Hello,

We install data networks in shops, schools and small offices. We need a lockable 12U wall-mounted rack cabinet for 19-inch gear, about 3,000 a year. It should be a middle-priced product: solid, but not a showpiece.

The gear follows EIA-310, with front ears 482.6 mm wide. It must come out forwards with the door still on. Switches are up to 350 mm deep behind their ears, and their mounting depth must be adjustable by at least 200 mm to leave room for plugs. Allow for 60 kg of gear. We must be able to reach the back of it on the wall without unscrewing it.

The building's cables end on shallow patch panels, up to 50 mm deep and about 1 kg each. These must stay undisturbed while someone works behind the switches. Cables may arrive from above, below or behind. Most come from above, in a bundle up to 120 x 40 mm, which must be held and must not chafe.

Shut, the cabinet must fit a space 720 mm wide, 700 mm deep and 720 mm high, with everything that sticks out. Empty, it may weigh 45 kg at most, as two people hang it. Our fitters use four M8 anchors in solid walls, each good for a 3 kN pull.

Staff want to see the gear's lamps without unlocking anything. In narrow corridors we need to take the door off without tools.

It hangs indoors in dry rooms, to IP20. The gear gives off about 80 W, and the air inside should stay within 15 K of the room. Some sites will add two standard 120 mm fans (holes on a 105 mm square). The building's earth arrives on an M6 ring terminal, and metal that a loose live wire could touch must be bonded to it.

Regards,
Purchasing, network installations

**Design reasoning**

## What 60 kg does on a wall

The worst case is not the shut cabinet but the open one, with the gear swung away from the wall.

## Reaching the back of the gear

The cabinet splits into two sections. A 150 mm deep section stays on the wall with the patch panels and the building's cables. A 445 mm deep body carries the switches and swings on hinges at its rear left edge.

| Question | Chosen | Alternative | Why it loses |
|---|---|---|---|
| Rear access | whole body swings | swinging frame in a fixed box | in a 520 opening, a 482.6 wide frame hinged at its front edge can be only √(520² − 482.6²) = 194 deep; switches need 350 |
| Door | inset, stops at 120° | overlaid, opens further | its hinges and glass edges would stand outside the body |
| Gear depth | uprights slide in slots | rows of fixed holes | moves in steps, and every screw must come out |
| Anchor seats | 4.76 plates on the sheet | 1.52 sheet alone | in bending, by thickness alone, it has (1.52/4.76)², about a tenth, of the plate's strength |

The body weighs about 25 kg, so the hinges carry 85 kg, or about 840 N. Its centre lies 387 from the hinge axis and the hinges are 489 apart. Each therefore takes about 840 × 387 / 489 = 660 N sideways, and the lower one also takes the weight. I use weld-on bullet hinges with 12 mm pins and brass rings, on 4.76 leaves. The upper pin is 15 longer, so the fitters enter one pin at a time.

Swung out by about 55°, the body's centre is farthest from the wall, at 540. The upper anchors, 522 above the lower, share 840 × 540 / 522 = 870 N. The left one takes more than that, because the hinges lie outside it. I estimate 1.25 kN there, and 1.8 kN if someone leans on the body.

A tapered tongue on the latch side enters a slot in the wall section, lifts out the sag and keeps the shut body on its pins. A locking toggle latch pulls the body against two rubber buffers.

## Getting 482.6 mm ears past an open door

The posts leave 520. The door's hinge strip has a round nose of 6 mm radius, centred on the pivot, so the open strip reaches in only to 243 from the middle. The strike on the other side ends at 243 too. That leaves 486 from 92° to the stop, or 3.4 more than the ears. A pivot 4 mm further in would block them.

The pane is 4 mm tempered glass, bonded into two extruded aluminium strips and pinned by four screws in nylon sleeves. The hinge strip's port holds two spring-loaded bolts. Drawing one back by 9 frees its 8 mm tip, and the door comes off without tools.

## Holding gear at any depth

Two 2.28 mm uprights carry the EIA-310 squares. Lugs at their ends clamp to four slotted depth rails with M6 screws and tapped plates. The slots are 330 between end centres and the screws 55 apart, so the travel is 275. In the wall section, two fixed rails leave 70 behind the patch panels' ears.

## Cables, air and earth

Every cable inlet is a 145 x 70 break-out blank: one in each pan, one in each wall lid and one in the wall section's back. Opened, each has 2 × (145 + 70) = 430 of bare cut edge. The carton therefore holds 2 m of slotted nylon edging. The four inlets without jaws take 1.72 m. The upper lid's inlet takes up to 50 on each short edge, between its jaws, which makes 1.82 m in all. The back one gets its edging before the cabinet is hung. Under the upper lid a slider closes two rubber jaws on the bundle, with 50 of travel.

Air enters through slanted slots at the front and leaves by two roof grilles, which are also the fan seats. All slots are 4 wide. At 15 K, about 1.5 m² of wall sheds 1.5 × 3.5 × 15 = 79 W, and I estimate another 20 W by draught.

The building's earth has its own M6 stud in the wall section. Leads join that section to the body, and the body to the hinge strip, side panels and uprights.

## Pieces and how 3,000 a year are made

This volume suits programmed punching, laser cutting and folding. Only the caps earn a mould, at 12,000 a year.

| Pieces | Material | Process | What it asks of the shape |
|---|---|---|---|
| Pans, wall shell, depth and shallow rails | DC01, 1.52 | turret punch, press brake | one bend radius, holes clear of bends |
| Uprights | galvanised DX51D, 2.28 | turret punch, press brake | the same |
| Front posts, wall lids, strike | DC01, 1.52 | laser, press brake | room for the tool at the last bend |
| Side panels, hooks | DC01, 1.21 | laser, press brake | notched corners on the panels |
| Cable slider | galvanised DX51D, 1.52 | laser, press brake | left unpainted for bonding |
| Keyhole plates, hinge leaves, tongue | S355, 4.76 | laser | flat outlines |
| Upright lugs | galvanised DX51D, 1.52 | laser | flat outline |
| Clamp plates | S235, 6.35 | laser, tap | enough thickness for M6 thread |
| Rear posts | S235 tube, 40 x 30 x 2 | saw, drill | stock section |
| Door strips | 6063-T6 | extrude, saw, drill | one profile for both sides |
| Pivot bolts | 11SMnPb30 | turn, cross-drill | stock 6 mm bar |
| Bolt springs | stainless 304 | coil | 0.6 wire |
| Post caps | ABS | injection mould | draft, even walls |
| Lock plates | ABS sheet, 1 | die-cut | one thickness |
| Slider jaws | EPDM | cut from profile | one section |

The welded steel sections, side panels and door strips are powder coated, with earth points and the strips' glue faces masked.

Bought: glass, adhesive, hinges, toggle latch, three cam locks keyed alike, brass pivot bushes, buffers, tube plugs, edging, earth parts and fasteners.

## Order of assembly

1. Weld the wall section and coat it. Fit its buffers, slider and latch.
2. Weld the body and coat it. Fit caps, bushes, buffers, uprights and side panels.
3. Load the bolts and springs into the hinge strip, bond the pane into both strips and hang the door.
4. Lower the half-open body onto its greased pins.
5. Shut it, then set and rivet the latch's catch plate.
6. Connect and test the earth leads.

## Check against the brief

- **12U, EIA-310:** met. There are 36 squares in each upright and the columns are 465.1 apart.
- **Ears out past the door:** met, 486 clear from 92° to 120°. At less than 92° they do not pass.
- **350 deep gear:** met with the uprights forward. There are 438 from the foremost ear face to the wall section's ear face. Further back, patch panels and their plugs limit the depth.
- **Depth adjustment of 200:** met for gear up to about 235 deep, missed for deeper gear. The uprights travel 275, but 350 deep gear can move back only 88 before it reaches the patch panels. Before release the body must become 97 deeper, which makes the cabinet 601 + 97 = 698 deep, and the uprights must start 15 nearer the door for the rest of the missing 112. The hinge and anchor loads, the weight, the free room at the left, the lift off the pins and the seats of the earth tabs then need working out again, and the unit behind gear pushed right back must stay empty for plugs.
- **60 kg:** to be tested. A 20 kg 2U unit hung by its ears alone may droop about 2 at its tail, so such gear belongs on a shelf.
- **Rear access, patch panels undisturbed:** met. The body swings to about 110°, where it meets the building's wall. To the left of the cabinet it needs about 470 of free room at 90° and 650 at 110°, so it can't open fully in a recess only 720 wide.
- **Patch panels 50 deep:** met, 70 behind the ears. At the anchors' plates 70 − 4.76 = 65 remain, so an anchor may stand out from its plate by 15 at most.
- **Bundle of 120 x 40 from above:** met once the edging is added, 145 x 50 between the jaws. The bundle can slide sideways against the inlet's short cut edges, so these get edging too. Below them a full bundle must fan out, as a 50 deep patch panel leaves only 20 behind it.
- **Entry from below and behind:** met once the edging is added. Bare, these cut edges could cut hands and power leads, so edging for them and for the roof's inlet comes with the cabinet and isn't left to the installer to find.
- **Space 720 x 700 x 720:** met. It is 644 wide over hinges and latch, 601 deep and 639 high.
- **45 kg:** estimated at 38 kg, to be weighed.
- **3 kN anchors:** estimated worst pull 1.8 kN, to be tested. Hollow walls are excluded.
- **Lamps visible; door off without tools:** met. Between its strips the pane shows 426 x 543, and the 12 units are 533 high. The door's earth lead must be unplugged first.
- **IP20:** met as delivered, once on the wall: the slots are 4 wide and the largest open hole is 8, against a limit of 12.5. Opened inlets must be closed round their cables.
- **80 W at 15 K:** estimated at 100 W, to be tested.
- **Two 120 mm fans:** met, on 105 squares.
- **Earth:** M6 stud met, bonding missed at the lock strip and the door's lock, and to be tested elsewhere. Both are isolated on the glass and have no lead, though a loose wire in front of the gear could touch them. Each needs a lead to the hinge strip. Beside the lower bolt's handle the strip's channel has room for only the door's own lead, so their way over the pane has to be worked out, clear of the lamps and the ears.
- **Lockable:** met. The door, both side panels and the body's latch each have a lock.
- **Middle price:** not costed. The cost at 3,000 a year has to be worked out before release.

One weak spot remains at the door's stop. It acts only 12 mm from the pivot, so a 60 N push at the door's edge becomes 60 × 504 / 12 = 2.5 kN on the two bolts. The door also has no stay. If the bolts tore out, the glass door could fall on someone, so a stay farther from the pivot must stop it first, past 92°. Its place and strength have to be worked out, clear of the gear's way and unhooked by hand.

The deeper body, the uprights' start 15 nearer the door, the stay, the inlets' edging and the leads to the lock strip and the door's lock aren't in the model below yet. I won't release it without them all.

design.py (build123d, millimetres) builds the pieces and their assembly, and ends with product, the parts list, where each made piece names the folder of its shop programs. Part 1 of 2:

FILE: design.py
"""12U double-section wall cabinet: a welded body with a glass door, hinged to a shallow wall section."""
from math import radians, tan

from build123d import *

# Cabinet and sheet
WIDTH, DEPTH, HEIGHT = 600, 600, 639
BODY_D, SHELL_D, SHELL_H = 445, 150, 631
HALF, MID, FOOT = WIDTH / 2, HEIGHT / 2, (HEIGHT - SHELL_H) / 2
T, PANEL_T, HEAVY_T, BEND_R = 1.52, 1.21, 4.76, 1.5  # sheet gauges and inside radius
M6, M6_HOLE, RIVET_HOLE = 6, 6.6, 3.4

# Posts. A section lists the outside corners of a folded sheet, anticlockwise.
POST, BEVEL, POST_LIP, CAP_T = 40, 17, 12, 2.5
POST_X, POST_L = HALF - POST, HEIGHT - 2 * CAP_T
POST_OUTLINE = [(-POST / 2, POST / 2), (-POST / 2, -POST / 2), (POST / 2 - BEVEL, -POST / 2), (POST / 2, BEVEL - POST / 2), (POST / 2, POST / 2)]
POST_SECTION = [*POST_OUTLINE, (POST / 2 - POST_LIP, POST / 2)]
CAP_RIM, CAP_WALL, CAP_DEEP, CAP_PLAY = 0.5, 1.8, 14, 0.1
BARB, BARB_W, BARB_Z, BARB_TURNS = 0.8, 6, 10, (0, -90)  # one barb for each hand of post
WINDOW_W, WINDOW_H, WINDOW_Z = 10, 5, POST_L / 2 - (BARB_Z + CAP_DEEP) / 2  # for the barb
TUBE_D, TUBE_WALL, TUBE_R, PLUG_T = 30, 2, 4, 5  # rear posts of 40 x 30 tube
TUBE_Y, TUBE_L = BODY_D - TUBE_D / 2, HEIGHT - 2 * PLUG_T

# Pans
PAN_Y, PAN_H, PAN_X, SILL, REAR_LIP = 1, 40, 278, 22, 12
PAN_SECTION = [(PAN_Y + SILL, PAN_H), (PAN_Y, PAN_H), (PAN_Y, 0), (BODY_D, 0), (BODY_D, PAN_H), (BODY_D - REAR_LIP, PAN_H)]
PAN_CROSS = [(-PAN_X, PAN_H), (-PAN_X, 0), (PAN_X, 0), (PAN_X, PAN_H)]
SILL_Z = FOOT + PAN_H
VENT_L, VENT_W, VENT_ANGLE, VENT_PITCH, VENTS, VENT_Z = 28, 4, 55, 20, 20, 19
FAN_AT, FAN_HOLES, FAN_HOLE = [(-75, 190), (75, 190)], 105, 4.5  # seats for 120 fans
GRILLE_PITCH, GRILLE_COUNT = (32, 8), (3, 13)
INLET_L, INLET_W, INLET_Y, SLIT, BRIDGE = 145, 70, 380, 2, 3.5

# Rack 19: EIA-310 posts
U, UNITS, COLUMNS, CLEAR, SQUARE = 44.45, 12, 465.1, 451, 9.5
IN_UNIT, MARK_L, MARK_W, MARK_X = 15.875, 5, 2.5, 18.5
COLUMN_X = (COLUMNS - CLEAR) / 2
UPRIGHT_Y, UPRIGHT_L, UPRIGHT_D = 100, 600, 58
UPRIGHT_T, UPRIGHT_R = 2.28, 2  # gear hangs on the flanges by its ears alone; for cage nuts that grip 1.7 to 2.7
UPRIGHT_X = POST_X - 2 * T
UPRIGHT_SECTION = [(0, 0), (UPRIGHT_X - CLEAR / 2, 0), (UPRIGHT_X - CLEAR / 2, UPRIGHT_D)]
SHALLOW_L, SHALLOW_D = 550, 70  # rails in the wall section
SHALLOW_SECTION = [(0, 0), (HALF - T - CLEAR / 2, 0), (HALF - T - CLEAR / 2, 20)]
SCREW_Z, SCREW_YS = 262, (75, 130)
LUG_Y, LUG_L, LUG_W, LUG_SLOT = 48, 102, 26, 24
SCREW_PITCH, CLAMP_L, CLAMP_W, CLAMP_T = SCREW_YS[1] - SCREW_YS[0], 73, 18, 6.35  # a tapped plate behind the rail
RAIL_Y, RAIL_L, RAIL_H, RAIL_SLOT = 230, 396, 78, 330
RAIL_SECTION = [(0, 20), (0, 0), (RAIL_H, 0)]
RAIL_SLOT_H, TIE_H, TIE_PITCH, TIES = MID - SCREW_Z - FOOT - T, 68, 25, 13

# Cable slider under the wall section's upper lid
SLIDER_L, SLIDER_D, SLIDER_LIP, SLIDER_TRAVEL = 194, 72, 16, 50
SLIDER_SECTION = [(0, 0), (SLIDER_D, 0), (SLIDER_D, SLIDER_LIP)]
SLIDER_STUD_X, SLIDER_STUD_Y, SLIDER_SLOT, SLIDER_SLOT_L = 85, 9, 9, SLIDER_TRAVEL + 8
EDGE_T, EDGE_H, EDGE_PROUD = 10, 14, 3  # two rubber jaws; the fixed one holds the bundle off the inlet's cut edge
SLIDER_Y = SHELL_D - T - 2 * EDGE_T - SLIDER_D
LID_INLET_Y = SHELL_D - T - EDGE_T + EDGE_PROUD - INLET_W / 2

# Cam locks
LOCK_D, LOCK_FLAT, LOCK_L, PLUG_D = 19, 16, 20, 13
LOCK_PLAY, GLASS_PLAY = 0.4, 2  # in sheet before coating, and in the pane, where a bush lines the hole
CAM_L, CAM_W, CAM_T, CAM_CRANK, CAM_SQUARE = 50, 16, 2, 4, 7
CAM_ROOT = LOCK_L + 0.2
WASHER_D, WASHER_T, PLATE_L, PLATE_W, PLATE_T = 23, 1, 36, 24, 1
LOCK_BUSH_T = 3.5  # it lifts the nut above the lock strip, for a socket

# Side panels
PANEL_X, PANEL_Y, PANEL_W, PANEL_LOCK = HALF - 1, (POST + BODY_D - TUBE_D) / 2, 373, 254
PANEL_D = PANEL_X - PAN_X
PANEL_SECTION = [(-SHELL_H / 2, PANEL_D), (-SHELL_H / 2, 0), (SHELL_H / 2, 0), (SHELL_H / 2, PANEL_D)]
PANEL_CROSS = [(-PANEL_W / 2, PANEL_D), (-PANEL_W / 2, 0), (PANEL_W / 2, 0), (PANEL_W / 2, PANEL_D)]
HOOK_L, HOOK_W, HOOK_LIP, HOOK_FLARE = 300, 23.3, 14, 20  # a strip that hangs on the bottom pan's flange
HOOK_SECTION = [(16, PANEL_T), (0, PANEL_T), (0, HOOK_W), (-HOOK_LIP, HOOK_W + HOOK_LIP * tan(radians(HOOK_FLARE)))]

# Door. Its nose is round about the pivot, so from 92 degrees to its stop 486 stay clear for the 482.6 ears of EIA-310 gear.
DOOR_X, DOOR_Y, DOOR_H, DOOR_PLAY, EAR_CLEAR = POST_X - 5, 3, 543, 2, 486
DOOR_Z = MID - DOOR_PLAY / 2
STRIP_W, NOSE_R = 42, (DOOR_X - EAR_CLEAR / 2) / 2
GROOVE_XS, GROOVE_W, GROOVE_D = (10, 21, 32), 1.5, 0.5
GLASS_T, BED_T, REBATE, STRIP_LIP = 4, 0.75, 16.5, 2.5  # the pane is bonded straight into the strips
PORT_D, CHANNEL_X, CHANNEL_W, CHANNEL_FLOOR = 6.4, 8, 15.5, 4
REBATE_X, REBATE_D = STRIP_W - REBATE, GLASS_T + 2 * BED_T
STRIP_D = REBATE_D + 2 * STRIP_LIP
GLASS_Y, GLASS_W = DOOR_Y + STRIP_LIP + BED_T, 2 * (DOOR_X - REBATE_X - BED_T)
M3, GLAZING_X, GLAZING_Z, GLAZING_HOLE = 3, 37.5, 200, 6.5  # two sleeved screws in each strip pass into the pane and back up the bond
LOCK_X, LOCK_Y = 200, GLASS_Y - WASHER_T
STRIKE_Y = LOCK_Y + CAM_ROOT - CAM_CRANK - 0.1  # the door's cam is cranked toward the pane
STRIKE_W, STRIKE_L = POST_X - EAR_CLEAR / 2, 546
STRIKE_SECTION = [(0, -16), (0, 0), (-STRIKE_W, 0)]
BUFFER_D, BUFFER_H, BUFFER_Z = 12, 6, 220

# Pivot bolts, which slide in the hinge strip's port; heights count from the strip's end
PIVOT_X, PIVOT_Y, BUSH_D, BUSH_FLANGE = DOOR_X - NOSE_R, DOOR_Y + NOSE_R, 8, 1
HINGE_STRIP_L = 2 * (DOOR_Z - SILL_Z - BUSH_FLANGE)
BOLT_D, TIP_D, WAIST_D, BOLT_CHAMFER = 6, 5.9, 3, 1
BOLT_TIP, BOLT_END, BOLT_TRAVEL, HANDLE_Z, HANDLE_OUT = 8, 63, 9, 58, 13.5
PIN_D, PIN_WALL, STOP_Z = 3, 0.6, 48  # a pin in the bolt's waist stops it both ways
WAIST_L, WAIST_END = PIN_D + BOLT_TRAVEL, STOP_Z + PIN_D / 2
SPRING_D, SPRING_WIRE, SPRING_L, SPRING_FREE = 5.6, 0.6, 32, 45
SEAT_Z = BOLT_END + SPRING_L + PIN_D / 2
HINGE_STRIP_PINS, LOCK_STRIP_PINS = [HINGE_STRIP_L / 2 - z for z in (STOP_Z, SEAT_Z)], [HINGE_STRIP_L / 2 - STOP_Z]  # the lock strip's two holes stay empty
DOOR_EARTH_X, DOOR_EARTH_Z = CHANNEL_X + CHANNEL_W / 2, -140  # a flush stud in the hinge strip, under the paint

# Wall section
SHELL_LIP, LID_LIP = POST, 14  # the lip takes the hinges' side load to the lids
SHELL_SECTION = [(SHELL_LIP - HALF, SHELL_D), (-HALF, SHELL_D), (-HALF, 0), (HALF, 0), (HALF, SHELL_D), (HALF - SHELL_LIP, SHELL_D)]
LID_SECTION = [(T, LID_LIP), (T, 0), (SHELL_D - T, 0)]
LID_CROSS = [(T - HALF, LID_LIP), (T - HALF, 0), (HALF - T, 0), (HALF - T, LID_LIP)]
KEYHOLE_X, KEYHOLE_Z, KEYHOLE_D, KEYHOLE_L, KEYHOLE_W = 215, 261, 16, 36, 8.5  # for M8 anchors; a 13 socket passes the shallow rails
TIE_SLIT_L, TIE_SLIT_ZS = 14, (286, 298)
SHELL_Y = DEPTH - SHELL_D
DOUBLER_XS, DOUBLER_ZS = (-30, 80), (-36, SHELL_H / 2 - T - KEYHOLE_Z)  # a plate on each keyhole takes the anchor's pull
PILOT_X, PILOT_L, PILOT_H, PILOT_LEAD, PILOT_TAPER = HALF - POST / 2, 24, 20, 16, 12  # a tongue lifts out the sag, and keeps the shut body on its pins
PILOT_SLOT_W, PILOT_SLOT_H = 12, PILOT_H + 2  # the slot guides the tongue in height only and leaves it free sideways

# Body hinges: weld-on bullet hinges on flat leaves. The upper pin is 15 longer and is entered first
BARREL_D, HINGE_PIN_D, HINGE_RING_T = 20, 12, 2
LOWER_HINGE, UPPER_HINGE = (120, 43), (160, 58)  # length, lift
BARREL_PLANE = Plane((0, 0, BARREL_D / 2), x_dir=(1, 0, 0), z_dir=(0, 1, 0))
LEAF_W, LEAF_H, LEAF_LAP, LEAF_GAP = 30, 50, 2.5, 5
HINGE_X, HINGE_Y, HINGE_ZS = -HALF - HEAVY_T - BARREL_D / 2, (BODY_D + SHELL_Y) / 2, (65, HEIGHT - 85)

# Toggle latch: x runs from the lever's pivot toward the keeper, z away from the wall section's side
LATCH_Y, LATCH_T, LATCH_PIN, LATCH_RIVETS = 525, 2, 4, (-20, 40)
LEVER_PIVOT, HASP_PIVOT, CLAW_PIVOT, CLAW_X = (0, 10), (-10, 8.5), (59, 8), 86
LATCH_LOCK_X = -34  # a key lock in the lever
KEEPER_X, KEEPER_RIVET_X, KEEPER_RIVET_Y = CLAW_X - 0.15, 97, 11.5  # the claw backs off by 0.15 past dead centre, and the squeezed buffers take that up

# Earth
EARTH_AT = [(170, 75, 0), (-170, 90, 180), (170, 255, 0), (-170, 255, 180), (-190, 340, 90)]  # studs in the floor: x, y, way of the lead
LINK_AT, MAIN_EARTH_AT = (-190, 60), (-130, 60)  # in the wall section: the body's lead, and the building's earth
DOOR_TAB_AT, PANEL_EARTH_Y, PANEL_EARTH_Z, UPRIGHT_EARTH_Z = (-205, 55), 65, 110, 215
STUD_L, STUD_WASHER_T, RING_T, RING_L = 16, 1.6, 0.8, 21.5
TAB_W, TAB_T, TAB_L, TAB_IN, SOCKET_L = 6.3, 0.8, 13, 8, 20  # DIN 46244 tab
UP = (Align.CENTER, Align.CENTER, Align.MIN)
DOWN = (Align.CENTER, Align.CENTER, Align.MAX)


def folded(corners, t=T, r=BEND_R):
    """The section of a folded sheet, from its outside corners."""
    outside = [Vector(corner) for corner in corners]
    inward = [(b - a).normalized().rotate(Axis.Z, 90) for a, b in zip(outside, outside[1:])]
    inside = [p + (m + n) * t / (1 + m.dot(n)) for p, m, n in zip(outside, inward[:1] + inward, inward + inward[-1:])]
    left = [m.cross(n).Z > 0 for m, n in zip(inward, inward[1:])]
    with BuildSketch(mode=Mode.PRIVATE) as section:
        with BuildLine():
            FilletPolyline(*outside, radius=[r + t if turn else r for turn in left])
            FilletPolyline(*inside, radius=[r if turn else r + t for turn in left])
            Line(outside[0], inside[0])
            Line(outside[-1], inside[-1])
        make_face()
    return section.sketch


def tray(section, cross, t):
    """A flanged sheet with notched corners."""
    ys, half, notch = [y for y, z in section], cross[-1][0], BEND_R + t
    with BuildPart(mode=Mode.PRIVATE) as part:
        with BuildSketch(Plane.YZ):
            add(folded(section, t))
        extrude(amount=half - notch, both=True)
        with BuildSketch(Plane.XZ.offset(notch - max(ys))):
            add(folded(cross, t))
        extrude(amount=max(ys) - min(ys) - 2 * notch)
    return part.part


def inlet():
    """Four slits round a break-out blank, which hangs on its corners."""
    with BuildSketch(mode=Mode.PRIVATE) as slits:
        with GridLocations(0, INLET_W - SLIT, 1, 2):
            Rectangle(INLET_L - 2 * BRIDGE, SLIT)
        with GridLocations(INLET_L - SLIT, 0, 2, 1):
            Rectangle(SLIT, INLET_W - 2 * BRIDGE)
    return slits.sketch


def lock_hole(play=LOCK_PLAY):
    """The cut-out for a cam lock 19, with flats 16 apart."""
    with BuildSketch(mode=Mode.PRIVATE) as hole:
        Circle((LOCK_D + play) / 2)
        Rectangle(2 * LOCK_D, LOCK_FLAT + play, mode=Mode.INTERSECT)
    return hole.sketch


def keyhole():
    with BuildSketch(mode=Mode.PRIVATE) as hole:
        Circle(KEYHOLE_D / 2)
        SlotOverall(KEYHOLE_L, KEYHOLE_W, rotation=90)
    return hole.sketch


def ring(outer, bore, height):
    with BuildPart(mode=Mode.PRIVATE) as part:
        Cylinder(outer / 2, height, align=UP)
        Hole(bore / 2)
    return part.part


# The body

def make_bottom_pan():
    with BuildPart() as pan:
        with BuildSketch(Plane.YZ):
            add(folded(PAN_SECTION))
        extrude(amount=POST_X, both=True)
        with BuildSketch(Plane.XZ.offset(-POST)):
            add(folded(PAN_CROSS))
        extrude(amount=POST + TUBE_D - BODY_D)
        with BuildSketch(Plane.XZ.offset(-PAN_Y)):
            with Locations((0, VENT_Z)), GridLocations(VENT_PITCH, 0, VENTS, 1):
                SlotOverall(VENT_L, VENT_W, rotation=VENT_ANGLE)
        extrude(amount=-T, mode=Mode.SUBTRACT)
        with BuildSketch(), Locations((0, INLET_Y)):
            add(inlet())
        extrude(amount=T, mode=Mode.SUBTRACT)
        with Locations((0, PIVOT_Y, PAN_H)), GridLocations(2 * PIVOT_X, 0, 2, 1):  # one at each end, as the top pan is this one turned over
            Hole(BUSH_D / 2, T)
    return pan.part


def make_top_pan():
    with BuildPart() as pan:
        add(make_bottom_pan())
        with BuildSketch(), Locations(*FAN_AT):
            with GridLocations(*GRILLE_PITCH, *GRILLE_COUNT):
                SlotOverall(VENT_L, VENT_W)
            with GridLocations(FAN_HOLES, FAN_HOLES, 2, 2):
                Circle(FAN_HOLE / 2)
        extrude(amount=T, mode=Mode.SUBTRACT)
    return pan.part


def make_front_post():
    with BuildPart() as post:
        extrude(folded(POST_SECTION), amount=POST_L / 2, both=True)
        with BuildSketch(Plane.YZ.offset(-POST / 2)), GridLocations(0, 2 * WINDOW_Z, 1, 2):
            Rectangle(WINDOW_W, WINDOW_H)
        extrude(amount=T, mode=Mode.SUBTRACT)
    return post.part


def make_post_cap():
    with BuildSketch() as outline:
        Polygon(*POST_OUTLINE, align=None)
        fillet(outline.vertices(), BEND_R + T)
    rim, spigot, hollow = (offset(outline.sketch, by) for by in (CAP_RIM, -T - CAP_PLAY, -T - CAP_PLAY - CAP_WALL))
    with BuildPart() as cap:
        extrude(spigot, amount=CAP_DEEP, taper=1)
        extrude(Pos(Z=CAP_DEEP) * hollow, amount=-CAP_DEEP, taper=1, mode=Mode.SUBTRACT)
        extrude(rim, amount=-CAP_T)
        fillet(cap.edges().group_by(Axis.Z)[0], 1)
        seat, floor = cap.faces().filter_by(Plane.XY).group_by(Axis.Z)[1].sort_by(SortBy.AREA)
        fillet(floor.edges() + seat.inner_wires().edges(), CAP_WALL / 4)
        for turn in BARB_TURNS:
            with BuildSketch(Plane.XZ.rotated((0, 0, turn))), Locations((T - POST / 2, 0)):
                Polygon((-BARB, BARB_Z), (1, BARB_Z), (1, CAP_DEEP), (0.5, CAP_DEEP), (-BARB, BARB_Z + 0.5), align=None)
            extrude(amount=BARB_W / 2, both=True)
    return cap.part


def make_hinge_post():
    with BuildPart() as post:
        with BuildSketch():
            RectangleRounded(POST, TUBE_D, TUBE_R)
            offset(amount=-TUBE_WALL, mode=Mode.SUBTRACT)
        extrude(amount=TUBE_L / 2, both=True)
    return post.part


def make_latch_post():
    with BuildPart() as post:
        add(make_hinge_post())
        with Locations(Plane.YZ.offset(POST / 2)), Locations((LATCH_Y - KEEPER_RIVET_X - TUBE_Y, 0)), GridLocations(0, 2 * KEEPER_RIVET_Y, 1, 2):
            Hole(RIVET_HOLE / 2, TUBE_WALL)
    return post.part


def make_pilot_tongue():
    with BuildPart() as tongue:
        with BuildSketch() as outline:
            Rectangle(PILOT_L, PILOT_H, align=(Align.MIN, Align.CENTER))
            with Locations((PILOT_L - PILOT_LEAD / 2, 0)):
                Rectangle(PILOT_LEAD, PILOT_H, mode=Mode.SUBTRACT)
                Trapezoid(PILOT_H, PILOT_LEAD, 90 - PILOT_TAPER, rotation=-90)
            fillet(outline.vertices().group_by(Axis.X)[-1], 3)
        extrude(amount=HEAVY_T)
    return tongue.part


def make_door_strike():
    with BuildPart() as strike:
        extrude(folded(STRIKE_SECTION), amount=STRIKE_L / 2, both=True)
    return strike.part


def make_depth_rail():
    with BuildPart() as rail:
        with BuildSketch(Plane.YZ):
            add(folded(RAIL_SECTION))
        extrude(amount=RAIL_L / 2, both=True)
        with BuildSketch():
            with Locations((0, RAIL_SLOT_H)):
                SlotCenterToCenter(RAIL_SLOT, M6_HOLE)
            with Locations((0, TIE_H)), GridLocations(TIE_PITCH, 0, TIES, 1):
                Circle(M6_HOLE / 2)
        extrude(amount=T, mode=Mode.SUBTRACT)
    return rail.part


def rack_angle(section, length, t=T, r=BEND_R):
    """An angle with three squares for cage nuts and a mark in each unit."""
    with BuildPart(mode=Mode.PRIVATE) as angle:
        extrude(folded(section, t, r), amount=length / 2, both=True)
        with BuildSketch(Plane.XZ), GridLocations(0, U, 1, UNITS):
            with Locations((COLUMN_X, 0)), GridLocations(0, IN_UNIT, 1, 3):
                Rectangle(SQUARE, SQUARE)
            with Locations((MARK_X, 0)):
                SlotOverall(MARK_L, MARK_W)
        extrude(amount=-t, mode=Mode.SUBTRACT)
    return angle.part


def make_upright():
    with BuildPart() as upright:
        add(rack_angle(UPRIGHT_SECTION, UPRIGHT_L, UPRIGHT_T, UPRIGHT_R))
        for z in (SCREW_Z, UPRIGHT_EARTH_Z):
            with Locations(Plane.YZ.offset(UPRIGHT_X - CLEAR / 2)), Locations((SCREW_YS[1] - UPRIGHT_Y, 0)), GridLocations(0, 2 * z, 1, 2):
                Hole(M6_HOLE / 2, UPRIGHT_T)
    return upright.part


def make_upright_lug():
    with BuildPart() as lug:
        with BuildSketch():
            with Locations((LUG_L / 2, 0)):
                SlotOverall(LUG_L, LUG_W)
            with Locations((SCREW_YS[0] - LUG_Y, 0)):
                SlotOverall(LUG_SLOT, M6_HOLE, mode=Mode.SUBTRACT)
            with Locations((SCREW_YS[1] - LUG_Y, 0)):
                Circle(M6_HOLE / 2, mode=Mode.SUBTRACT)
        extrude(amount=T)
    return lug.part


def make_clamp_plate():
    with BuildPart() as plate:
        with BuildSketch():
            RectangleRounded(CLAMP_L, CLAMP_W, 3)
            with GridLocations(SCREW_PITCH, 0, 2, 1):
                Circle(M6 / 2, mode=Mode.SUBTRACT)
        extrude(amount=CLAMP_T)
    return plate.part


def make_cable_slider():
    with BuildPart() as slider:
        with BuildSketch(Plane.YZ):
            add(folded(SLIDER_SECTION))
        extrude(amount=SLIDER_L / 2, both=True)
        with BuildSketch(), Locations((0, SLIDER_STUD_Y + SLIDER_TRAVEL / 2)), GridLocations(2 * SLIDER_STUD_X, 0, 2, 1):
            SlotOverall(SLIDER_SLOT_L, SLIDER_SLOT, rotation=90)
        extrude(amount=T, mode=Mode.SUBTRACT)
    return slider.part

def make_slider_edge():
    with BuildPart() as edge:
        with BuildSketch(Plane.YZ):
            RectangleRounded(EDGE_T, EDGE_H, 1)
        extrude(amount=INLET_L / 2, both=True)
    return edge.part


def make_side_panel():
    with BuildPart() as panel:
        add(tray(PANEL_SECTION, PANEL_CROSS, PANEL_T))
        with BuildSketch(), Locations((0, PANEL_LOCK)):
            add(lock_hole(), rotation=90)
        extrude(amount=PANEL_T, mode=Mode.SUBTRACT)
    return panel.part


def make_panel_hook():
    with BuildPart() as hook:
        with BuildSketch(Plane.YZ):
            add(folded(HOOK_SECTION, PANEL_T))
        extrude(amount=HOOK_L / 2, both=True)
    return hook.part


def make_lock_plate():
    with BuildPart() as plate:
        with BuildSketch():
            SlotOverall(PLATE_L, PLATE_W)
            add(lock_hole(), mode=Mode.SUBTRACT)
        extrude(amount=PLATE_T)
    return plate.part

# The door

def strip_profile():
    """The extrusion: a round nose with a port for the bolts, a channel for their handles and a rebate for the pane."""
    corner = (Align.MIN, Align.MIN)
    with BuildSketch(mode=Mode.PRIVATE) as profile:
        with Locations((NOSE_R, 0)):
            Rectangle(STRIP_W - NOSE_R, STRIP_D, align=corner)
            Rectangle(CHANNEL_X - NOSE_R, 2 * NOSE_R, align=corner)
        with Locations((NOSE_R, NOSE_R)):
            Circle(NOSE_R)
            Circle(PORT_D / 2, mode=Mode.SUBTRACT)
        with Locations((CHANNEL_X, CHANNEL_FLOOR)):
            Rectangle(CHANNEL_W, STRIP_D, align=corner, mode=Mode.SUBTRACT)
        with Locations((REBATE_X, STRIP_LIP)):
            Rectangle(REBATE, REBATE_D, align=corner, mode=Mode.SUBTRACT)
        fillet(profile.vertices().filter_by_position(Axis.X, NOSE_R + 1, STRIP_W), 0.4)
        with Locations(*[(x, 0) for x in GROOVE_XS]):
            RectangleRounded(GROOVE_W, 2 * GROOVE_D, 0.4, mode=Mode.SUBTRACT)
    return profile.sketch


def door_strip(length, pins):
    with BuildPart(mode=Mode.PRIVATE) as strip:
        extrude(strip_profile(), amount=length / 2, both=True)
        with Locations(Plane.YZ.offset(NOSE_R)), Locations(*[(NOSE_R, s * z) for z in pins for s in (-1, 1)]):
            Cylinder(PIN_D / 2, NOSE_R, align=DOWN, mode=Mode.SUBTRACT)
        with Locations(Plane.XZ.offset(-STRIP_D)), Locations((GLAZING_X, 0)), GridLocations(0, 2 * GLAZING_Z, 1, 2):
            Cylinder(M3 / 2, STRIP_LIP, align=UP, mode=Mode.SUBTRACT)
    return strip.part


def make_hinge_strip():
    with BuildPart() as strip:
        add(door_strip(HINGE_STRIP_L, HINGE_STRIP_PINS))
        with Locations(Plane.XZ), Locations((DOOR_EARTH_X, DOOR_EARTH_Z)):
            Hole(M6 / 2, CHANNEL_FLOOR)
    return strip.part


def make_lock_strip():
    return door_strip(DOOR_H, LOCK_STRIP_PINS)


def make_glazing_bed():
    side = (Align.MIN, Align.CENTER)
    with BuildPart() as bed:
        with BuildSketch() as section:
            Rectangle(REBATE, REBATE_D, align=side)
            fillet(section.vertices().group_by(Axis.X)[0], 0.4)
            with Locations((BED_T, 0)):
                Rectangle(REBATE, GLASS_T, align=side, mode=Mode.SUBTRACT)
        extrude(amount=DOOR_H / 2, both=True)
        with Locations(Plane.XZ), Locations((GLAZING_X - REBATE_X, 0)), GridLocations(0, 2 * GLAZING_Z, 1, 2):
            Cylinder(M3 / 2 + 0.1, REBATE_D, align=DOWN, mode=Mode.SUBTRACT)
    return bed.part


def make_pane():
    with BuildPart() as pane:
        with BuildSketch() as outline:
            Rectangle(GLASS_W, DOOR_H)
            with Locations((LOCK_X, 0)):
                add(lock_hole(GLASS_PLAY), mode=Mode.SUBTRACT)
            fillet(outline.face().inner_wires().vertices(), GLASS_T)
            with GridLocations(2 * (DOOR_X - GLAZING_X), 2 * GLAZING_Z, 2, 2):
                Circle(GLAZING_HOLE / 2, mode=Mode.SUBTRACT)
        extrude(amount=-GLASS_T)
    return pane.part


def make_pivot_bolt():
    with BuildPart() as bolt:
        Cylinder(BOLT_D / 2, BOLT_END, align=UP)
        chamfer(bolt.edges().sort_by(Axis.Z)[-1], BOLT_CHAMFER / 4)
        Cylinder(TIP_D / 2, BOLT_TIP, align=DOWN)
        chamfer(bolt.edges().sort_by(Axis.Z)[0], BOLT_CHAMFER)
        with Locations((0, 0, WAIST_END - WAIST_L)):
            add(ring(2 * BOLT_D, WAIST_D, WAIST_L), mode=Mode.SUBTRACT)
        with Locations(Plane.YZ), Locations((0, HANDLE_Z)):
            Hole(PIN_D / 2)
    return bolt.part


def make_bolt_spring():
    return ring(SPRING_D, SPRING_D - 2 * SPRING_WIRE, SPRING_L)


# The wall section

def make_wall_shell():
    with BuildPart() as shell:
        extrude(folded(SHELL_SECTION), amount=SHELL_H / 2, both=True)
        with BuildSketch(Plane.XZ):
            add(inlet())
            with GridLocations(2 * KEYHOLE_X, 2 * KEYHOLE_Z, 2, 2):
                add(keyhole())
            for z in TIE_SLIT_ZS:
                with GridLocations(2 * KEYHOLE_X, 2 * z, 2, 2):
                    Rectangle(TIE_SLIT_L, SLIT)
        extrude(amount=-T, mode=Mode.SUBTRACT)
        with Locations(Plane.YZ.offset(T - HALF)), Locations(*[(DEPTH - LATCH_Y + x, 0) for x in LATCH_RIVETS]):
            Hole(RIVET_HOLE / 2, T)
        with Locations((-PILOT_X, SHELL_D)):
            Box(PILOT_SLOT_W, 2 * T, PILOT_SLOT_H, mode=Mode.SUBTRACT)
    return shell.part


def make_keyhole_plate():
    (left, right), (low, high), (first, last) = DOUBLER_XS, DOUBLER_ZS, TIE_SLIT_ZS
    with BuildPart() as plate:
        with BuildSketch():
            with Locations(((left + right) / 2, (low + high) / 2)):
                RectangleRounded(right - left, high - low, 3)
            add(keyhole(), mode=Mode.SUBTRACT)
            with Locations((0, (first + last) / 2 - KEYHOLE_Z)):  # a window over the two slits
                RectangleRounded(TIE_SLIT_L + SLIT, last - first + 2 * SLIT, SLIT, mode=Mode.SUBTRACT)
        extrude(amount=HEAVY_T / 2, both=True)
    return plate.part


def make_wall_lid():
    with BuildPart() as lid:
        add(tray(LID_SECTION, LID_CROSS, T))
        with BuildSketch(), Locations((0, LID_INLET_Y)):  # the building's cables enter the half that stays on the wall
            add(inlet())
        extrude(amount=T, mode=Mode.SUBTRACT)
    return lid.part


def make_shallow_rail():
    return rack_angle(SHALLOW_SECTION, SHALLOW_L)


def make_hinge_leaf():
    with BuildPart() as leaf:
        with BuildSketch():
            RectangleRounded(LEAF_W, LEAF_H, 2)
        extrude(amount=HEAVY_T)
    return leaf.part


# Bought parts

def hinge_barrel(length, side):
    """Half a bullet hinge's barrel, lying on its leaf."""
    with BuildPart(mode=Mode.PRIVATE) as barrel:
        with Locations(BARREL_PLANE.offset(side * (length + HINGE_RING_T) / 4)):
            Cylinder(BARREL_D / 2, (length - HINGE_RING_T) / 2)
        fillet(barrel.edges().sort_by(lambda edge: side * edge.center().Y)[-1], 7.2)
    return barrel.part


def make_hinge_pin(length, lift):
    with BuildPart() as half:
        add(hinge_barrel(length, -1))
        with Locations(BARREL_PLANE.offset(lift)):
            Cylinder(HINGE_PIN_D / 2, lift + HINGE_RING_T, align=DOWN)
        chamfer(half.edges().sort_by(Axis.Y)[-1], 1.8)
    return half.part


def make_hinge_socket(length, lift):
    with BuildPart() as half:
        add(hinge_barrel(length, 1))
        with Locations(BARREL_PLANE):
            Cylinder(HINGE_PIN_D / 2 + 0.1, lift + 1, align=UP, mode=Mode.SUBTRACT)
    return half.part


def make_hinge_ring():
    with BuildPart() as washer:
        with Locations(BARREL_PLANE):
            Cylinder(BARREL_D / 2, HINGE_RING_T - 0.04)
            Hole(HINGE_PIN_D / 2 + 0.1)
    return washer.part


def make_lock_barrel():
    with BuildPart() as barrel:
        Cylinder(LOCK_D / 2, LOCK_L, align=DOWN)
        Box(LOCK_D, LOCK_FLAT, 2 * LOCK_L, mode=Mode.INTERSECT)
        Cylinder(WASHER_D / 2, 2.5, align=UP)
        chamfer(barrel.edges().group_by(Axis.Z)[-1], 1)
        Hole(PLUG_D / 2 + 0.05)
    return barrel.part


def make_lock_plug():
    with BuildPart() as plug:
        with Locations((0, 0, 2.5)):
            Cylinder(PLUG_D / 2, 2.5 + CAM_ROOT, align=DOWN)
            Box(7.8, 2.3, 16.5, align=DOWN, mode=Mode.SUBTRACT)  # keyway
        with Locations((0, 0, -CAM_ROOT)):
            Box(CAM_SQUARE, CAM_SQUARE, CAM_T - 0.2, align=DOWN)
            Hole(2, 5.5)
    return plug.part


def make_lock_cam():
    with BuildPart() as cam:
        with BuildSketch(Plane.XZ):
            Polygon((-8, 0), (-8, -CAM_T), (10, -CAM_T), (10, -CAM_CRANK - CAM_T), (CAM_L, -CAM_CRANK - CAM_T), (CAM_L, -CAM_CRANK), (12, -CAM_CRANK), (12, 0), align=None)
        extrude(amount=CAM_W / 2, both=True)
        ends = cam.edges().filter_by(Axis.Z).group_by(Axis.X)
        fillet(ends[0] + ends[-1], 6)
        Box(CAM_SQUARE + 0.05, CAM_SQUARE + 0.05, 2 * CAM_T, mode=Mode.SUBTRACT)
    return cam.part


def make_lock_bush():
    with BuildPart() as bush:
        Cylinder(WASHER_D / 2, LOCK_BUSH_T, align=DOWN)
        extrude(lock_hole(GLASS_PLAY - 0.4), amount=GLASS_T - 0.5)
        extrude(lock_hole(0.2), amount=GLASS_T, both=True, mode=Mode.SUBTRACT)
    return bush.part


def make_lock_nut():
    with BuildPart() as nut:
        with BuildSketch():
            RegularPolygon(11, 6, major_radius=False, rotation=30)
            Circle(LOCK_D / 2, mode=Mode.SUBTRACT)
        extrude(amount=-3)
    return nut.part


def make_key():
    with BuildPart() as key:
        with BuildSketch():
            Circle(11)
            Rectangle(32, 7.5, align=(Align.MIN, Align.CENTER))
            with Locations((-6, 0)):
                Circle(2.5, mode=Mode.SUBTRACT)
            with Locations((24, 4.2)), GridLocations(2.5, 0, 4, 1):
                RegularPolygon(1.5, 4, mode=Mode.SUBTRACT)
        extrude(amount=2)
    return key.part


def make_latch_base():
    with BuildPart() as base:
        with BuildSketch(Plane.XZ):
            Polygon((-48, 0), (72, 0), (72, LATCH_T), (4, LATCH_T), (4, 10), (-4, 10), (-8, LATCH_T), (-46, LATCH_T),
                    (-46, 7.2), (-42, 7.2), (-42, 9), (-48, 9), align=None)  # the lock's cam turns under the lip at its tail
            with Locations(LEVER_PIVOT):
                Circle(4)
        extrude(amount=9, both=True)
        with Locations((0, 0, LATCH_T)):
            Box(30, 14, 20, align=UP, mode=Mode.SUBTRACT)
        with Locations(Plane.XZ), Locations(LEVER_PIVOT):
            Cylinder(LATCH_PIN / 2, 24)
        with Locations(*[(x, 0, LATCH_T) for x in LATCH_RIVETS]):
            Hole(RIVET_HOLE / 2, LATCH_T)
    return base.part


def make_latch_lever():
    with BuildPart() as lever:
        with BuildSketch(Plane.XZ):
            Polygon((0, 16), (-42, 16), (-52, 19), (-52, 17.5), (-42, 13), (-24, 10), (-14, LATCH_T), (-6, LATCH_T), (0, 4), align=None)
            with Locations(LEVER_PIVOT):
                Circle(6)
        extrude(amount=12, both=True)
        with BuildSketch(Plane.XZ):
            Polygon((7, 0), (7, 17), (-2, 17), (-2, 14.5), (-42, 14.5), (-52, 17.5), (-52, 0), align=None)
        extrude(amount=9.2, both=True, mode=Mode.SUBTRACT)
        with Locations((LATCH_LOCK_X, 0, 7.2)):
            Cylinder(7, 10.8, align=UP)
            Hole(5.05)
        with Locations(Plane.XZ):
            with Locations(LEVER_PIVOT):
                Hole(LATCH_PIN / 2 + 0.05)
            with Locations(HASP_PIVOT):
                Cylinder(LATCH_PIN / 2, 38)
    return lever.part


def make_latch_plug():
    with BuildPart() as plug:
        with BuildSketch(Plane.XY.offset(5)):
            SlotCenterPoint((-4, 0), (0, 0), 6)
            Circle(6)
        extrude(amount=2)
        with Locations((0, 0, 19)):
            Cylinder(5, 14, align=DOWN)
            Cylinder(6, 0.9, align=DOWN)
            Box(7.8, 2.3, 11, align=DOWN, mode=Mode.SUBTRACT)  # keyway
    return plug.part


def make_latch_hasp():
    with BuildPart() as hasp:
        with BuildSketch(Plane.XZ):
            Polygon((-15, 4), (54, LATCH_T), (64, LATCH_T), (64, 11), (54, 17), (-15, 17), align=None)
        extrude(amount=15, both=True)
        with BuildSketch(Plane.XZ):
            Polygon((-15, 0), (54, 0), (54, 3.5), (64, 3.5), (64, 17), (54, 17), (54, 15), (12, 15), (12, 17), (-15, 17), align=None)
        extrude(amount=12.5, both=True, mode=Mode.SUBTRACT)
        with Locations(Plane.XZ):
            with Locations(HASP_PIVOT):
                Hole(LATCH_PIN / 2 + 0.05)
            with Locations(CLAW_PIVOT):
                Cylinder(LATCH_PIN / 2, 30)
    return hasp.part


def make_latch_claw():
    with BuildPart() as claw:
        with BuildSketch(Plane.XZ):
            Polygon((56, 5), (62, 5), (69, 14), (90.5, 14), (90.5, 8.5), (CLAW_X, 8.5), (CLAW_X, 7), (92.5, 7), (92.5, 15.5), (66, 15.5), (56, 11), align=None)
        extrude(amount=12.2, both=True)
        with BuildSketch():
            Polygon((56, -12.2), (66, -12.2), (CLAW_X, -7.5), (93, -7.5), (93, 7.5), (CLAW_X, 7.5), (66, 12.2), (56, 12.2), align=None)
        extrude(amount=17, mode=Mode.INTERSECT)
        with Locations(Plane.XZ), Locations(CLAW_PIVOT):
            Hole(LATCH_PIN / 2 + 0.05)
    return claw.part


def make_latch_keeper():
    with BuildPart() as keeper:
        with BuildSketch(Plane.XZ):  # the claw's toe lies under its lip
            Polygon((-LATCH_T, 0), (0, 0), (0, 8.7), (3.5, 8.7), (3.5, 10.5), (-LATCH_T, 10.5), align=None)
        extrude(amount=7.5, both=True)
        with BuildSketch(), Locations((-LATCH_T, 0)):
            RectangleRounded(19, 34, 3, align=(Align.MIN, Align.CENTER))
        extrude(amount=T)
        with Locations((KEEPER_RIVET_X - KEEPER_X, 0, T)), GridLocations(0, 2 * KEEPER_RIVET_Y, 1, 2):
            Hole(RIVET_HOLE / 2, T)
    return keeper.part


def make_tube_plug():
    with BuildPart() as plug:
        with BuildSketch():
            RectangleRounded(POST, TUBE_D, TUBE_R)
        extrude(amount=-PLUG_T)
        fillet(plug.edges().group_by(Axis.Z)[0], 1)
        with BuildSketch():
            RectangleRounded(POST - 2 * TUBE_WALL, TUBE_D - 2 * TUBE_WALL, TUBE_R - TUBE_WALL)
            offset(amount=-1.6, mode=Mode.SUBTRACT)
        extrude(amount=13)
    return plug.part


def make_screw(d, length, head, high):
    with BuildPart() as screw:
        Cylinder(head / 2, high, align=UP)
        fillet(screw.edges().sort_by(Axis.Z)[-1], 0.85 * high)
        Cylinder(d / 2, length, align=DOWN)
        with BuildSketch(Plane.XY.offset(high)):
            RegularPolygon(d / 3, 6, major_radius=False)
        extrude(amount=-0.6 * high, mode=Mode.SUBTRACT)
    return screw.part


def make_flange_nut():
    with BuildPart() as nut:
        with BuildSketch():
            RegularPolygon(5, 6, major_radius=False)
        extrude(amount=6)
        Cylinder(7.1, 1.1, align=UP)
        Hole(M6 / 2)
    return nut.part


def make_weld_stud():
    with BuildPart() as stud:
        Cylinder(3.75, 1, align=UP)
        Cylinder(M6 / 2, STUD_L, align=UP)
    return stud.part


def make_rivet():
    with BuildPart() as rivet:
        Cone(3.35, 2, 1.3, align=UP)
        Cylinder(1.6, LATCH_T + T, align=DOWN)
        with Locations((0, 0, -LATCH_T - T)):
            Cone(1.7, 2.3, 3.2, align=DOWN)
    return rivet.part


def make_ring_terminal():
    with BuildPart() as terminal:
        with BuildSketch():
            Circle(6)
            Rectangle(12, 3.4, align=(Align.MIN, Align.CENTER))
            Circle(3.2, mode=Mode.SUBTRACT)
        extrude(amount=RING_T)
        with BuildSketch(Plane.YZ.offset(11)), Locations((0, 2.5)):
            Circle(2.45)
        extrude(amount=RING_L - 11)
    return terminal.part


def make_earth_tab():
    with BuildPart() as tab:
        Cylinder(3.75, 1, align=UP)
        Box(TAB_W, TAB_T, TAB_L, align=UP)
    return tab.part


def make_earth_socket():
    with BuildPart() as socket:
        Box(TAB_W + 2.5, 4.5, SOCKET_L, align=UP)
        fillet(socket.edges().filter_by(Axis.Z), 1)
        Box(TAB_W, TAB_T - 0.05, TAB_IN, align=UP, mode=Mode.SUBTRACT)
    return socket.part


def make_pivot_bush():
    with BuildPart() as bush:
        Cylinder(6, BUSH_FLANGE, align=UP)
        Cylinder(BUSH_D / 2, T, align=DOWN)
        with Locations((0, 0, -T)):  # its end is flared under the sill
            Cylinder(BUSH_D / 2 + 0.8, 0.9, align=DOWN)
        Hole(BOLT_D / 2)
    return bush.part


def make_spring_pin(length):
    with BuildPart() as pin:
        with Locations((0, 0, -length / 2)):
            Cylinder(PIN_D / 2, length)
            chamfer(pin.edges().filter_by(GeomType.CIRCLE), PIN_WALL, PIN_WALL / 2)
            Hole(PIN_D / 2 - PIN_WALL)
            Box(0.6 * PIN_WALL, PIN_D, length, align=(Align.CENTER, Align.MAX, Align.CENTER), mode=Mode.SUBTRACT)
    return pin.part


def make_buffer():
    with BuildPart() as buffer:
        Cone(0.42 * BUFFER_D, BUFFER_D / 2, BUFFER_H, align=DOWN)
    return buffer.part


def at(origin, x, z):
    return Plane(origin, x_dir=x, z_dir=z).location


def about(point, turn):
    return Pos(point) * turn * Pos(point).inverse()


if __name__ == "__main__":
    X, Y, Z = Vector(1, 0, 0), Vector(0, 1, 0), Vector(0, 0, 1)
    OVER, BACK = Rot(180, 0, 0), Rot(0, 0, 180)
    FLIP = about((0, 0, MID), Rot(0, 180, 0))
    BOTH = [Pos(), FLIP]  # a piece, and its twin upside down on the other side
    bottom = Pos(0, 0, FOOT)
    top = FLIP * bottom
    rail = at((POST_X, RAIL_Y, FOOT + T), -Y, -X)
    caps = [Pos(s * (HALF - POST / 2), POST / 2, CAP_T) * Rot(0, 0, a) for s, a in ((1, 0), (-1, -90))]
    lugs = [f * at((UPRIGHT_X, LUG_Y, MID + z), Y, X) for f in BOTH for z in (-SCREW_Z, SCREW_Z)]
    panels = [at((s * PANEL_X, PANEL_Y, MID), -s * Y, -s * X) for s in (1, -1)]
    side_locks = [at((s * (PANEL_X + PLATE_T), PANEL_Y, MID + PANEL_LOCK), Z, s * X) for s in (1, -1)]
    door_lock = at((LOCK_X, LOCK_Y, DOOR_Z), X, -Y)
    plugs = [door_lock * Rot(0, 0, 90), *side_locks]
    cams = [plugs[0] * Pos(Z=-CAM_ROOT - CAM_T) * OVER, *[place * Pos(Z=-CAM_ROOT) for place in side_locks]]
    strips = [Pos(-DOOR_X, DOOR_Y, DOOR_Z), at((DOOR_X, DOOR_Y, DOOR_Z), -X, -Z)]
    glazing = [strip * at((GLAZING_X, STRIP_D, z), X, Y) for strip in strips for z in (-GLAZING_Z, GLAZING_Z)]
    bolts = [at((-PIVOT_X, PIVOT_Y, DOOR_Z - s * HINGE_STRIP_L / 2), X, s * Z) for s in (1, -1)]
    shell = Pos(0, DEPTH, MID) * BACK
    lid = Pos(0, SHELL_Y, FOOT)
    slider = FLIP * lid * Pos(0, SLIDER_Y, T)
    slider_studs = [slider * Pos(x, SLIDER_STUD_Y) for x in (-SLIDER_STUD_X, SLIDER_STUD_X)]
    hinges = [Pos(HINGE_X, HINGE_Y, z) for z in HINGE_ZS]
    barrels = [place * at(X * BARREL_D / 2, -Y, -X) for place in hinges]
    latch = at((HALF, LATCH_Y, MID), -Y, X)

    studs = [*[bottom * Pos(x, y, T) * Rot(0, 0, a) for x, y, a in EARTH_AT], lid * Pos(*LINK_AT, T) * Rot(0, 0, 90)]
    main_earth = lid * Pos(*MAIN_EARTH_AT, T)
    door_earth = strips[0] * at((DOOR_EARTH_X, CHANNEL_FLOOR, DOOR_EARTH_Z), -Z, Y)
    upright_earths = [at((s * (UPRIGHT_X - UPRIGHT_T), SCREW_YS[1], MID - UPRIGHT_EARTH_Z), -Z, -s * X) for s in (1, -1)]
    rings = [*[s * Pos(Z=STUD_WASHER_T) for s in studs], *upright_earths, door_earth]
    tabs = [*[at((s * (PANEL_X - PANEL_T), PANEL_EARTH_Y, PANEL_EARTH_Z), Z, -s * X) for s in (1, -1)], bottom * Pos(*DOOR_TAB_AT, T)]
    sockets = [tab * Pos(Z=TAB_L - TAB_IN) for tab in tabs]
    wide_washers = [*[s * Pos(Z=T) for s in slider_studs], main_earth * Pos(Z=STUD_WASHER_T)]
    screw, nut, stud, rivet, buffer = make_screw(M6, 12, 10.5, 3.3), make_flange_nut(), make_weld_stud(), make_rivet(), make_buffer()

    assembly = Compound(children=[
        shell * make_wall_shell(),  # Wall shell-1

        *[at((s * KEYHOLE_X, DEPTH - T - HEAVY_T / 2, MID + u * KEYHOLE_Z), s * X, -s * u * Y) * make_keyhole_plate()
          for u in (-1, 1) for s in (1, -1)],  # Keyhole plate
        *[f * lid * make_wall_lid() for f in BOTH],  # Wall lid
        *[f * Pos(CLEAR / 2, DEPTH - SHALLOW_D, MID) * OVER * make_shallow_rail() for f in BOTH],  # Shallow rail
        *[at((-HALF, HINGE_Y + s * (LEAF_W / 2 - LEAF_LAP), z - s * (LEAF_H / 2 + LEAF_GAP)), Y, -X) * make_hinge_leaf() for s in (1, -1) for z in HINGE_ZS],  # Hinge leaf
        barrels[0] * make_hinge_pin(*LOWER_HINGE),  # Lower hinge pin-1
        barrels[0] * make_hinge_socket(*LOWER_HINGE),  # Lower hinge socket-1
        barrels[0] * make_hinge_ring(),  # Lower hinge ring-1
        barrels[1] * make_hinge_pin(*UPPER_HINGE),  # Upper hinge pin-1
        barrels[1] * make_hinge_socket(*UPPER_HINGE),  # Upper hinge socket-1
        barrels[1] * make_hinge_ring(),  # Upper hinge ring-1
        *[at((PILOT_X, SHELL_Y, MID + z), Z, Y) * buffer for z in (-BUFFER_Z, BUFFER_Z)],  # Body buffer
        bottom * make_bottom_pan(),  # Bottom pan-1
        top * make_top_pan(),  # Top pan-1
        *[f * Pos(HALF - POST / 2, POST / 2, MID) * make_front_post() for f in BOTH],  # Front post
        Pos(POST / 2 - HALF, TUBE_Y, MID) * make_hinge_post(),  # Hinge post-1
        Pos(HALF - POST / 2, TUBE_Y, MID) * make_latch_post(),  # Latch post-1
        at((PILOT_X - HEAVY_T / 2, BODY_D, MID), Y, X) * make_pilot_tongue(),  # Pilot tongue-1
        *[f * side * rail * make_depth_rail() for f in BOTH for side in (Pos(), about((0, RAIL_Y, 0), BACK))],  # Depth rail
        Pos(POST_X, STRIKE_Y, MID) * make_door_strike(),  # Door strike-1
        *[f * cap * make_post_cap() for f in BOTH for cap in caps],  # Post cap
        *[f * Pos(s * (HALF - POST / 2), TUBE_Y, PLUG_T) * make_tube_plug() for f in BOTH for s in (1, -1)],  # Tube plug
        Pos(-PIVOT_X, PIVOT_Y, SILL_Z) * make_pivot_bush(),  # Pivot bush-1
        top * Pos(PIVOT_X, PIVOT_Y, PAN_H) * make_pivot_bush(),  # Pivot bush-2
        *[at((PIVOT_X, STRIKE_Y - T, MID + z), X, Y) * buffer for z in (-BUFFER_Z, BUFFER_Z)],  # Door buffer
        *[f * Pos(CLEAR / 2, UPRIGHT_Y, MID) * make_upright() for f in BOTH],  # Upright
        *[lug * make_upright_lug() for lug in lugs],  # Upright lug
        *[lug * Pos(sum(SCREW_YS) / 2 - LUG_Y, 0, 2 * T) * make_clamp_plate() for lug in lugs],  # Clamp plate
        *[lug * Pos(y - LUG_Y, 0, -t) * OVER * screw for lug in lugs for y, t in zip(SCREW_YS, (0, UPRIGHT_T))],  # Screw
        *[place * Pos(Z=-UPRIGHT_T) * OVER * screw for place in upright_earths],  # Screw
        slider * make_cable_slider(),  # Cable slider-1
        *[slider * Pos(0, SLIDER_D + n * EDGE_T, SLIDER_LIP - EDGE_H / 2) * make_slider_edge() for n in (0.5, 1.5)],  # Slider edge
        *[place * stud for place in (*studs, main_earth, *slider_studs)],  # Weld stud
        door_earth * Pos(Z=-CHANNEL_FLOOR) * Cylinder(M6 / 2, 12, align=UP),  # Door stud-1
        *[place * ring(16, 8.4, STUD_WASHER_T) for place in (*studs, main_earth)],  # Earth washer
        *[place * ring(18, 6.4, STUD_WASHER_T) for place in wide_washers],  # Wide washer
        *[place * make_ring_terminal() for place in rings],  # Ring terminal
        *[place * Pos(Z=RING_T) * nut for place in rings],  # Earth nut
        wide_washers[2] * Pos(Z=STUD_WASHER_T) * nut,  # Earth nut-10
        *[place * make_earth_tab() for place in tabs],  # Earth tab
        *[place * make_earth_socket() for place in sockets],  # Earth socket
        *[place * Pos(Z=STUD_WASHER_T) * nut for place in wide_washers[:2]],  # Slider nut
        *[place * make_side_panel() for place in panels],  # Side panel
        *[place * Pos(0, SILL_Z + PANEL_T - MID, PANEL_T) * make_panel_hook() for place in panels],  # Panel hook
        *[place * Pos(Z=-PLATE_T) * make_lock_plate() for place in side_locks],  # Lock plate
        at((0, GLASS_Y, DOOR_Z), X, -Y) * make_pane(),  # Pane-1
        strips[0] * make_hinge_strip(),  # Hinge strip-1
        strips[1] * make_lock_strip(),  # Lock strip-1
        *[strip * Pos(REBATE_X, STRIP_D / 2) * make_glazing_bed() for strip in strips],  # Glazing bed
        *[place * make_screw(M3, 6, 5.7, 1.65) for place in glazing],  # Glazing screw
        *[place * Pos(Z=-(STRIP_D + GLASS_T) / 2) * ring(6, 3.2, GLASS_T) for place in glazing],  # Glazing sleeve
        *[place * make_pivot_bolt() for place in bolts],  # Pivot bolt
        *[place * Pos(Z=BOLT_END) * make_bolt_spring() for place in bolts],  # Bolt spring
        *[place * at((HANDLE_OUT, 0, HANDLE_Z), Y, X) * make_spring_pin(16) for place in bolts],  # Bolt handle
        *[place * at((-NOSE_R, 0, STOP_Z), Y, -X) * make_spring_pin(4) for place in bolts],  # Stop pin
        *[place * at((-NOSE_R, 0, SEAT_Z), Y, -X) * make_spring_pin(10) for place in bolts],  # Seat pin
        *[place * make_lock_barrel() for place in (door_lock, *side_locks)],  # Lock barrel
        *[place * make_lock_plug() for place in plugs],  # Lock plug
        *[place * make_lock_cam() for place in cams],  # Lock cam
        *[place * Pos(Z=-CAM_ROOT - CAM_T) * OVER * make_screw(4, 6, 7.6, 2.2) for place in plugs],  # Cam screw
        door_lock * Pos(Z=-WASHER_T) * ring(WASHER_D, LOCK_D + 0.2, WASHER_T),  # Lock washer-1
        door_lock * Pos(Z=-WASHER_T - GLASS_T) * make_lock_bush(),  # Lock bush-1
        door_lock * Pos(Z=-WASHER_T - GLASS_T - LOCK_BUSH_T) * make_lock_nut(),  # Lock nut-1
        *[place * Pos(Z=-PLATE_T - PANEL_T) * make_lock_nut() for place in side_locks],  # Lock nut
        bottom * Pos(60, 80, T) * make_key(),  # Key-1
        latch * make_latch_base(),  # Latch base-1
        latch * make_latch_lever(),  # Latch lever-1
        latch * Pos(LATCH_LOCK_X, 0) * make_latch_plug(),  # Latch plug-1
        latch * make_latch_hasp(),  # Latch hasp-1
        latch * make_latch_claw(),  # Latch claw-1
        latch * Pos(KEEPER_X, 0) * make_latch_keeper(),  # Latch keeper-1
        *[latch * Pos(KEEPER_RIVET_X, y, T) * rivet for y in (-KEEPER_RIVET_Y, KEEPER_RIVET_Y)],  # Rivet
        *[latch * Pos(x, 0, LATCH_T) * rivet for x in LATCH_RIVETS],  # Rivet
    ])

    def each(name, *numbers):
        return [f"{name}-{n}" for n in numbers]

    def made(name, material="steel DC01", finish="black paint", **more):
        return {name: {"folder": name.lower().replace(" ", "_"), "material": material, "finish": finish, **more}}

    def thread(male, d, pitch, start, end, x=0):
        return [{"male": male, "d": d, "pitch": pitch, "from": [x, 0, start], "to": [x, 0, end]}]

    def put(copies, *path, **more):
        return {"put": copies if isinstance(copies, list) else [copies], "path": [list(move) for move in path], **more}

    def hinge(name, on, moves, point, axis, span, **more):
        return {"name": name, "type": "hinge", "on": on, "moves": moves, "at": list(point), "axis": list(axis), "range": span, **more}

    def slide(name, on, moves, point, axis, span, **more):
        return {**hinge(name, on, moves, point, axis, span, **more), "type": "slide"}

    def unhook(side):
        return Z.rotate(Axis.Y, side * HOOK_FLARE)

    def on_latch(x, z):
        return (latch * Pos(x, 0, z)).position

    def lug_end(n):
        return rings[n - 1] * Pos(RING_L, 0, 2.5)

    def socket_end(n):
        return sockets[n - 1] * at((0, 0, SOCKET_L), Z, X)

    def lead(first, last, body, *way):
        """An earth lead of 2.5 mm2 from the floor to another body."""
        return {"d": 3.6, "finish": "green plastic",
                "through": [["body", first.position, first.x_axis.direction], *way, [body, last.position, -last.x_axis.direction]]}

    def spring_pin(length):
        return {"bought": f"slotted spring pin ISO 8752 3 x {length}, heavy duty, 6.32 kN", "material": "spring steel", "finish": "steel"}

    def bullet_hinge(name, size):
        unit = {"bought": f"weld-on bullet hinge {size}", "material": "mild steel S235", "finish": "black paint"}
        return {f"{name} hinge pin": unit, f"{name} hinge socket": unit, f"{name} hinge ring": {**unit, "material": "brass", "finish": "brass"}}

    def lock_steps(n, out, washers):
        return [put(washers[0], out * 40), put([f"Lock barrel-{n}", f"Lock plug-{n}"], out * 40), *[put(w, out * -40) for w in washers[1:]],
                put(f"Lock nut-{n}", out * -40)]

    def earth_steps(numbers, *path):
        return [put(each(name, *numbers), *path) for name in ("Earth washer", "Ring terminal", "Earth nut")]

    LOCK = {"bought": "cam lock 19 x 20, keyed alike", "material": "zinc die-cast", "finish": "chrome"}
    LATCH = {"bought": "key-locking toggle latch 145 x 30, sprung hasp, swivel claw, zinc steel, 1000 N", "material": "zinc steel", "finish": "zinc steel"}
    NUT = {"bought": "serrated flange nut M6, class 8, zinc plated, DIN 6923", "material": "steel, class 8", "finish": "zinc steel", "threads": thread(False, M6, 1, 0, 6)}
    GALVANISED = "galvanised steel DX51D", "zinc steel"
    STRIPS = "Hinge strip-1", "Lock strip-1"
    LATCH_MOVING = ["Latch lever-1", "Latch plug-1", "Latch hasp-1", "Latch claw-1"]
    SIDES = ((1, 1, "right"), (2, -1, "left"))
    ENDS = ((1, 1, "lower"), (2, -1, "upper"))

    product = {
        "name": "12U double-section wall rack cabinet",
        "yearly": 3000,
        "pieces": {
            **made("Wall shell"), **made("Keyhole plate", "structural steel S355"), **made("Wall lid"), **made("Shallow rail"), **made("Hinge leaf", "structural steel S355"),
            **made("Pilot tongue", "structural steel S355"), **made("Bottom pan"), **made("Top pan"), **made("Front post"),
            **made("Hinge post", "mild steel S235"), **made("Latch post", "mild steel S235"), **made("Depth rail"), **made("Door strike"),
            **made("Post cap", "ABS", "black plastic"), **made("Upright", *GALVANISED), **made("Upright lug", *GALVANISED),
            **made("Clamp plate", "mild steel S235", "zinc steel", threads=[thread(False, M6, 1, 0, CLAMP_T, x)[0] for x in (-SCREW_PITCH / 2, SCREW_PITCH / 2)]),
            **made("Cable slider", *GALVANISED), **made("Slider edge", "rubber EPDM", "black rubber"), **made("Side panel"), **made("Panel hook"),

            **made("Hinge strip", "aluminium 6063-T6"), **made("Lock strip", "aluminium 6063-T6"),
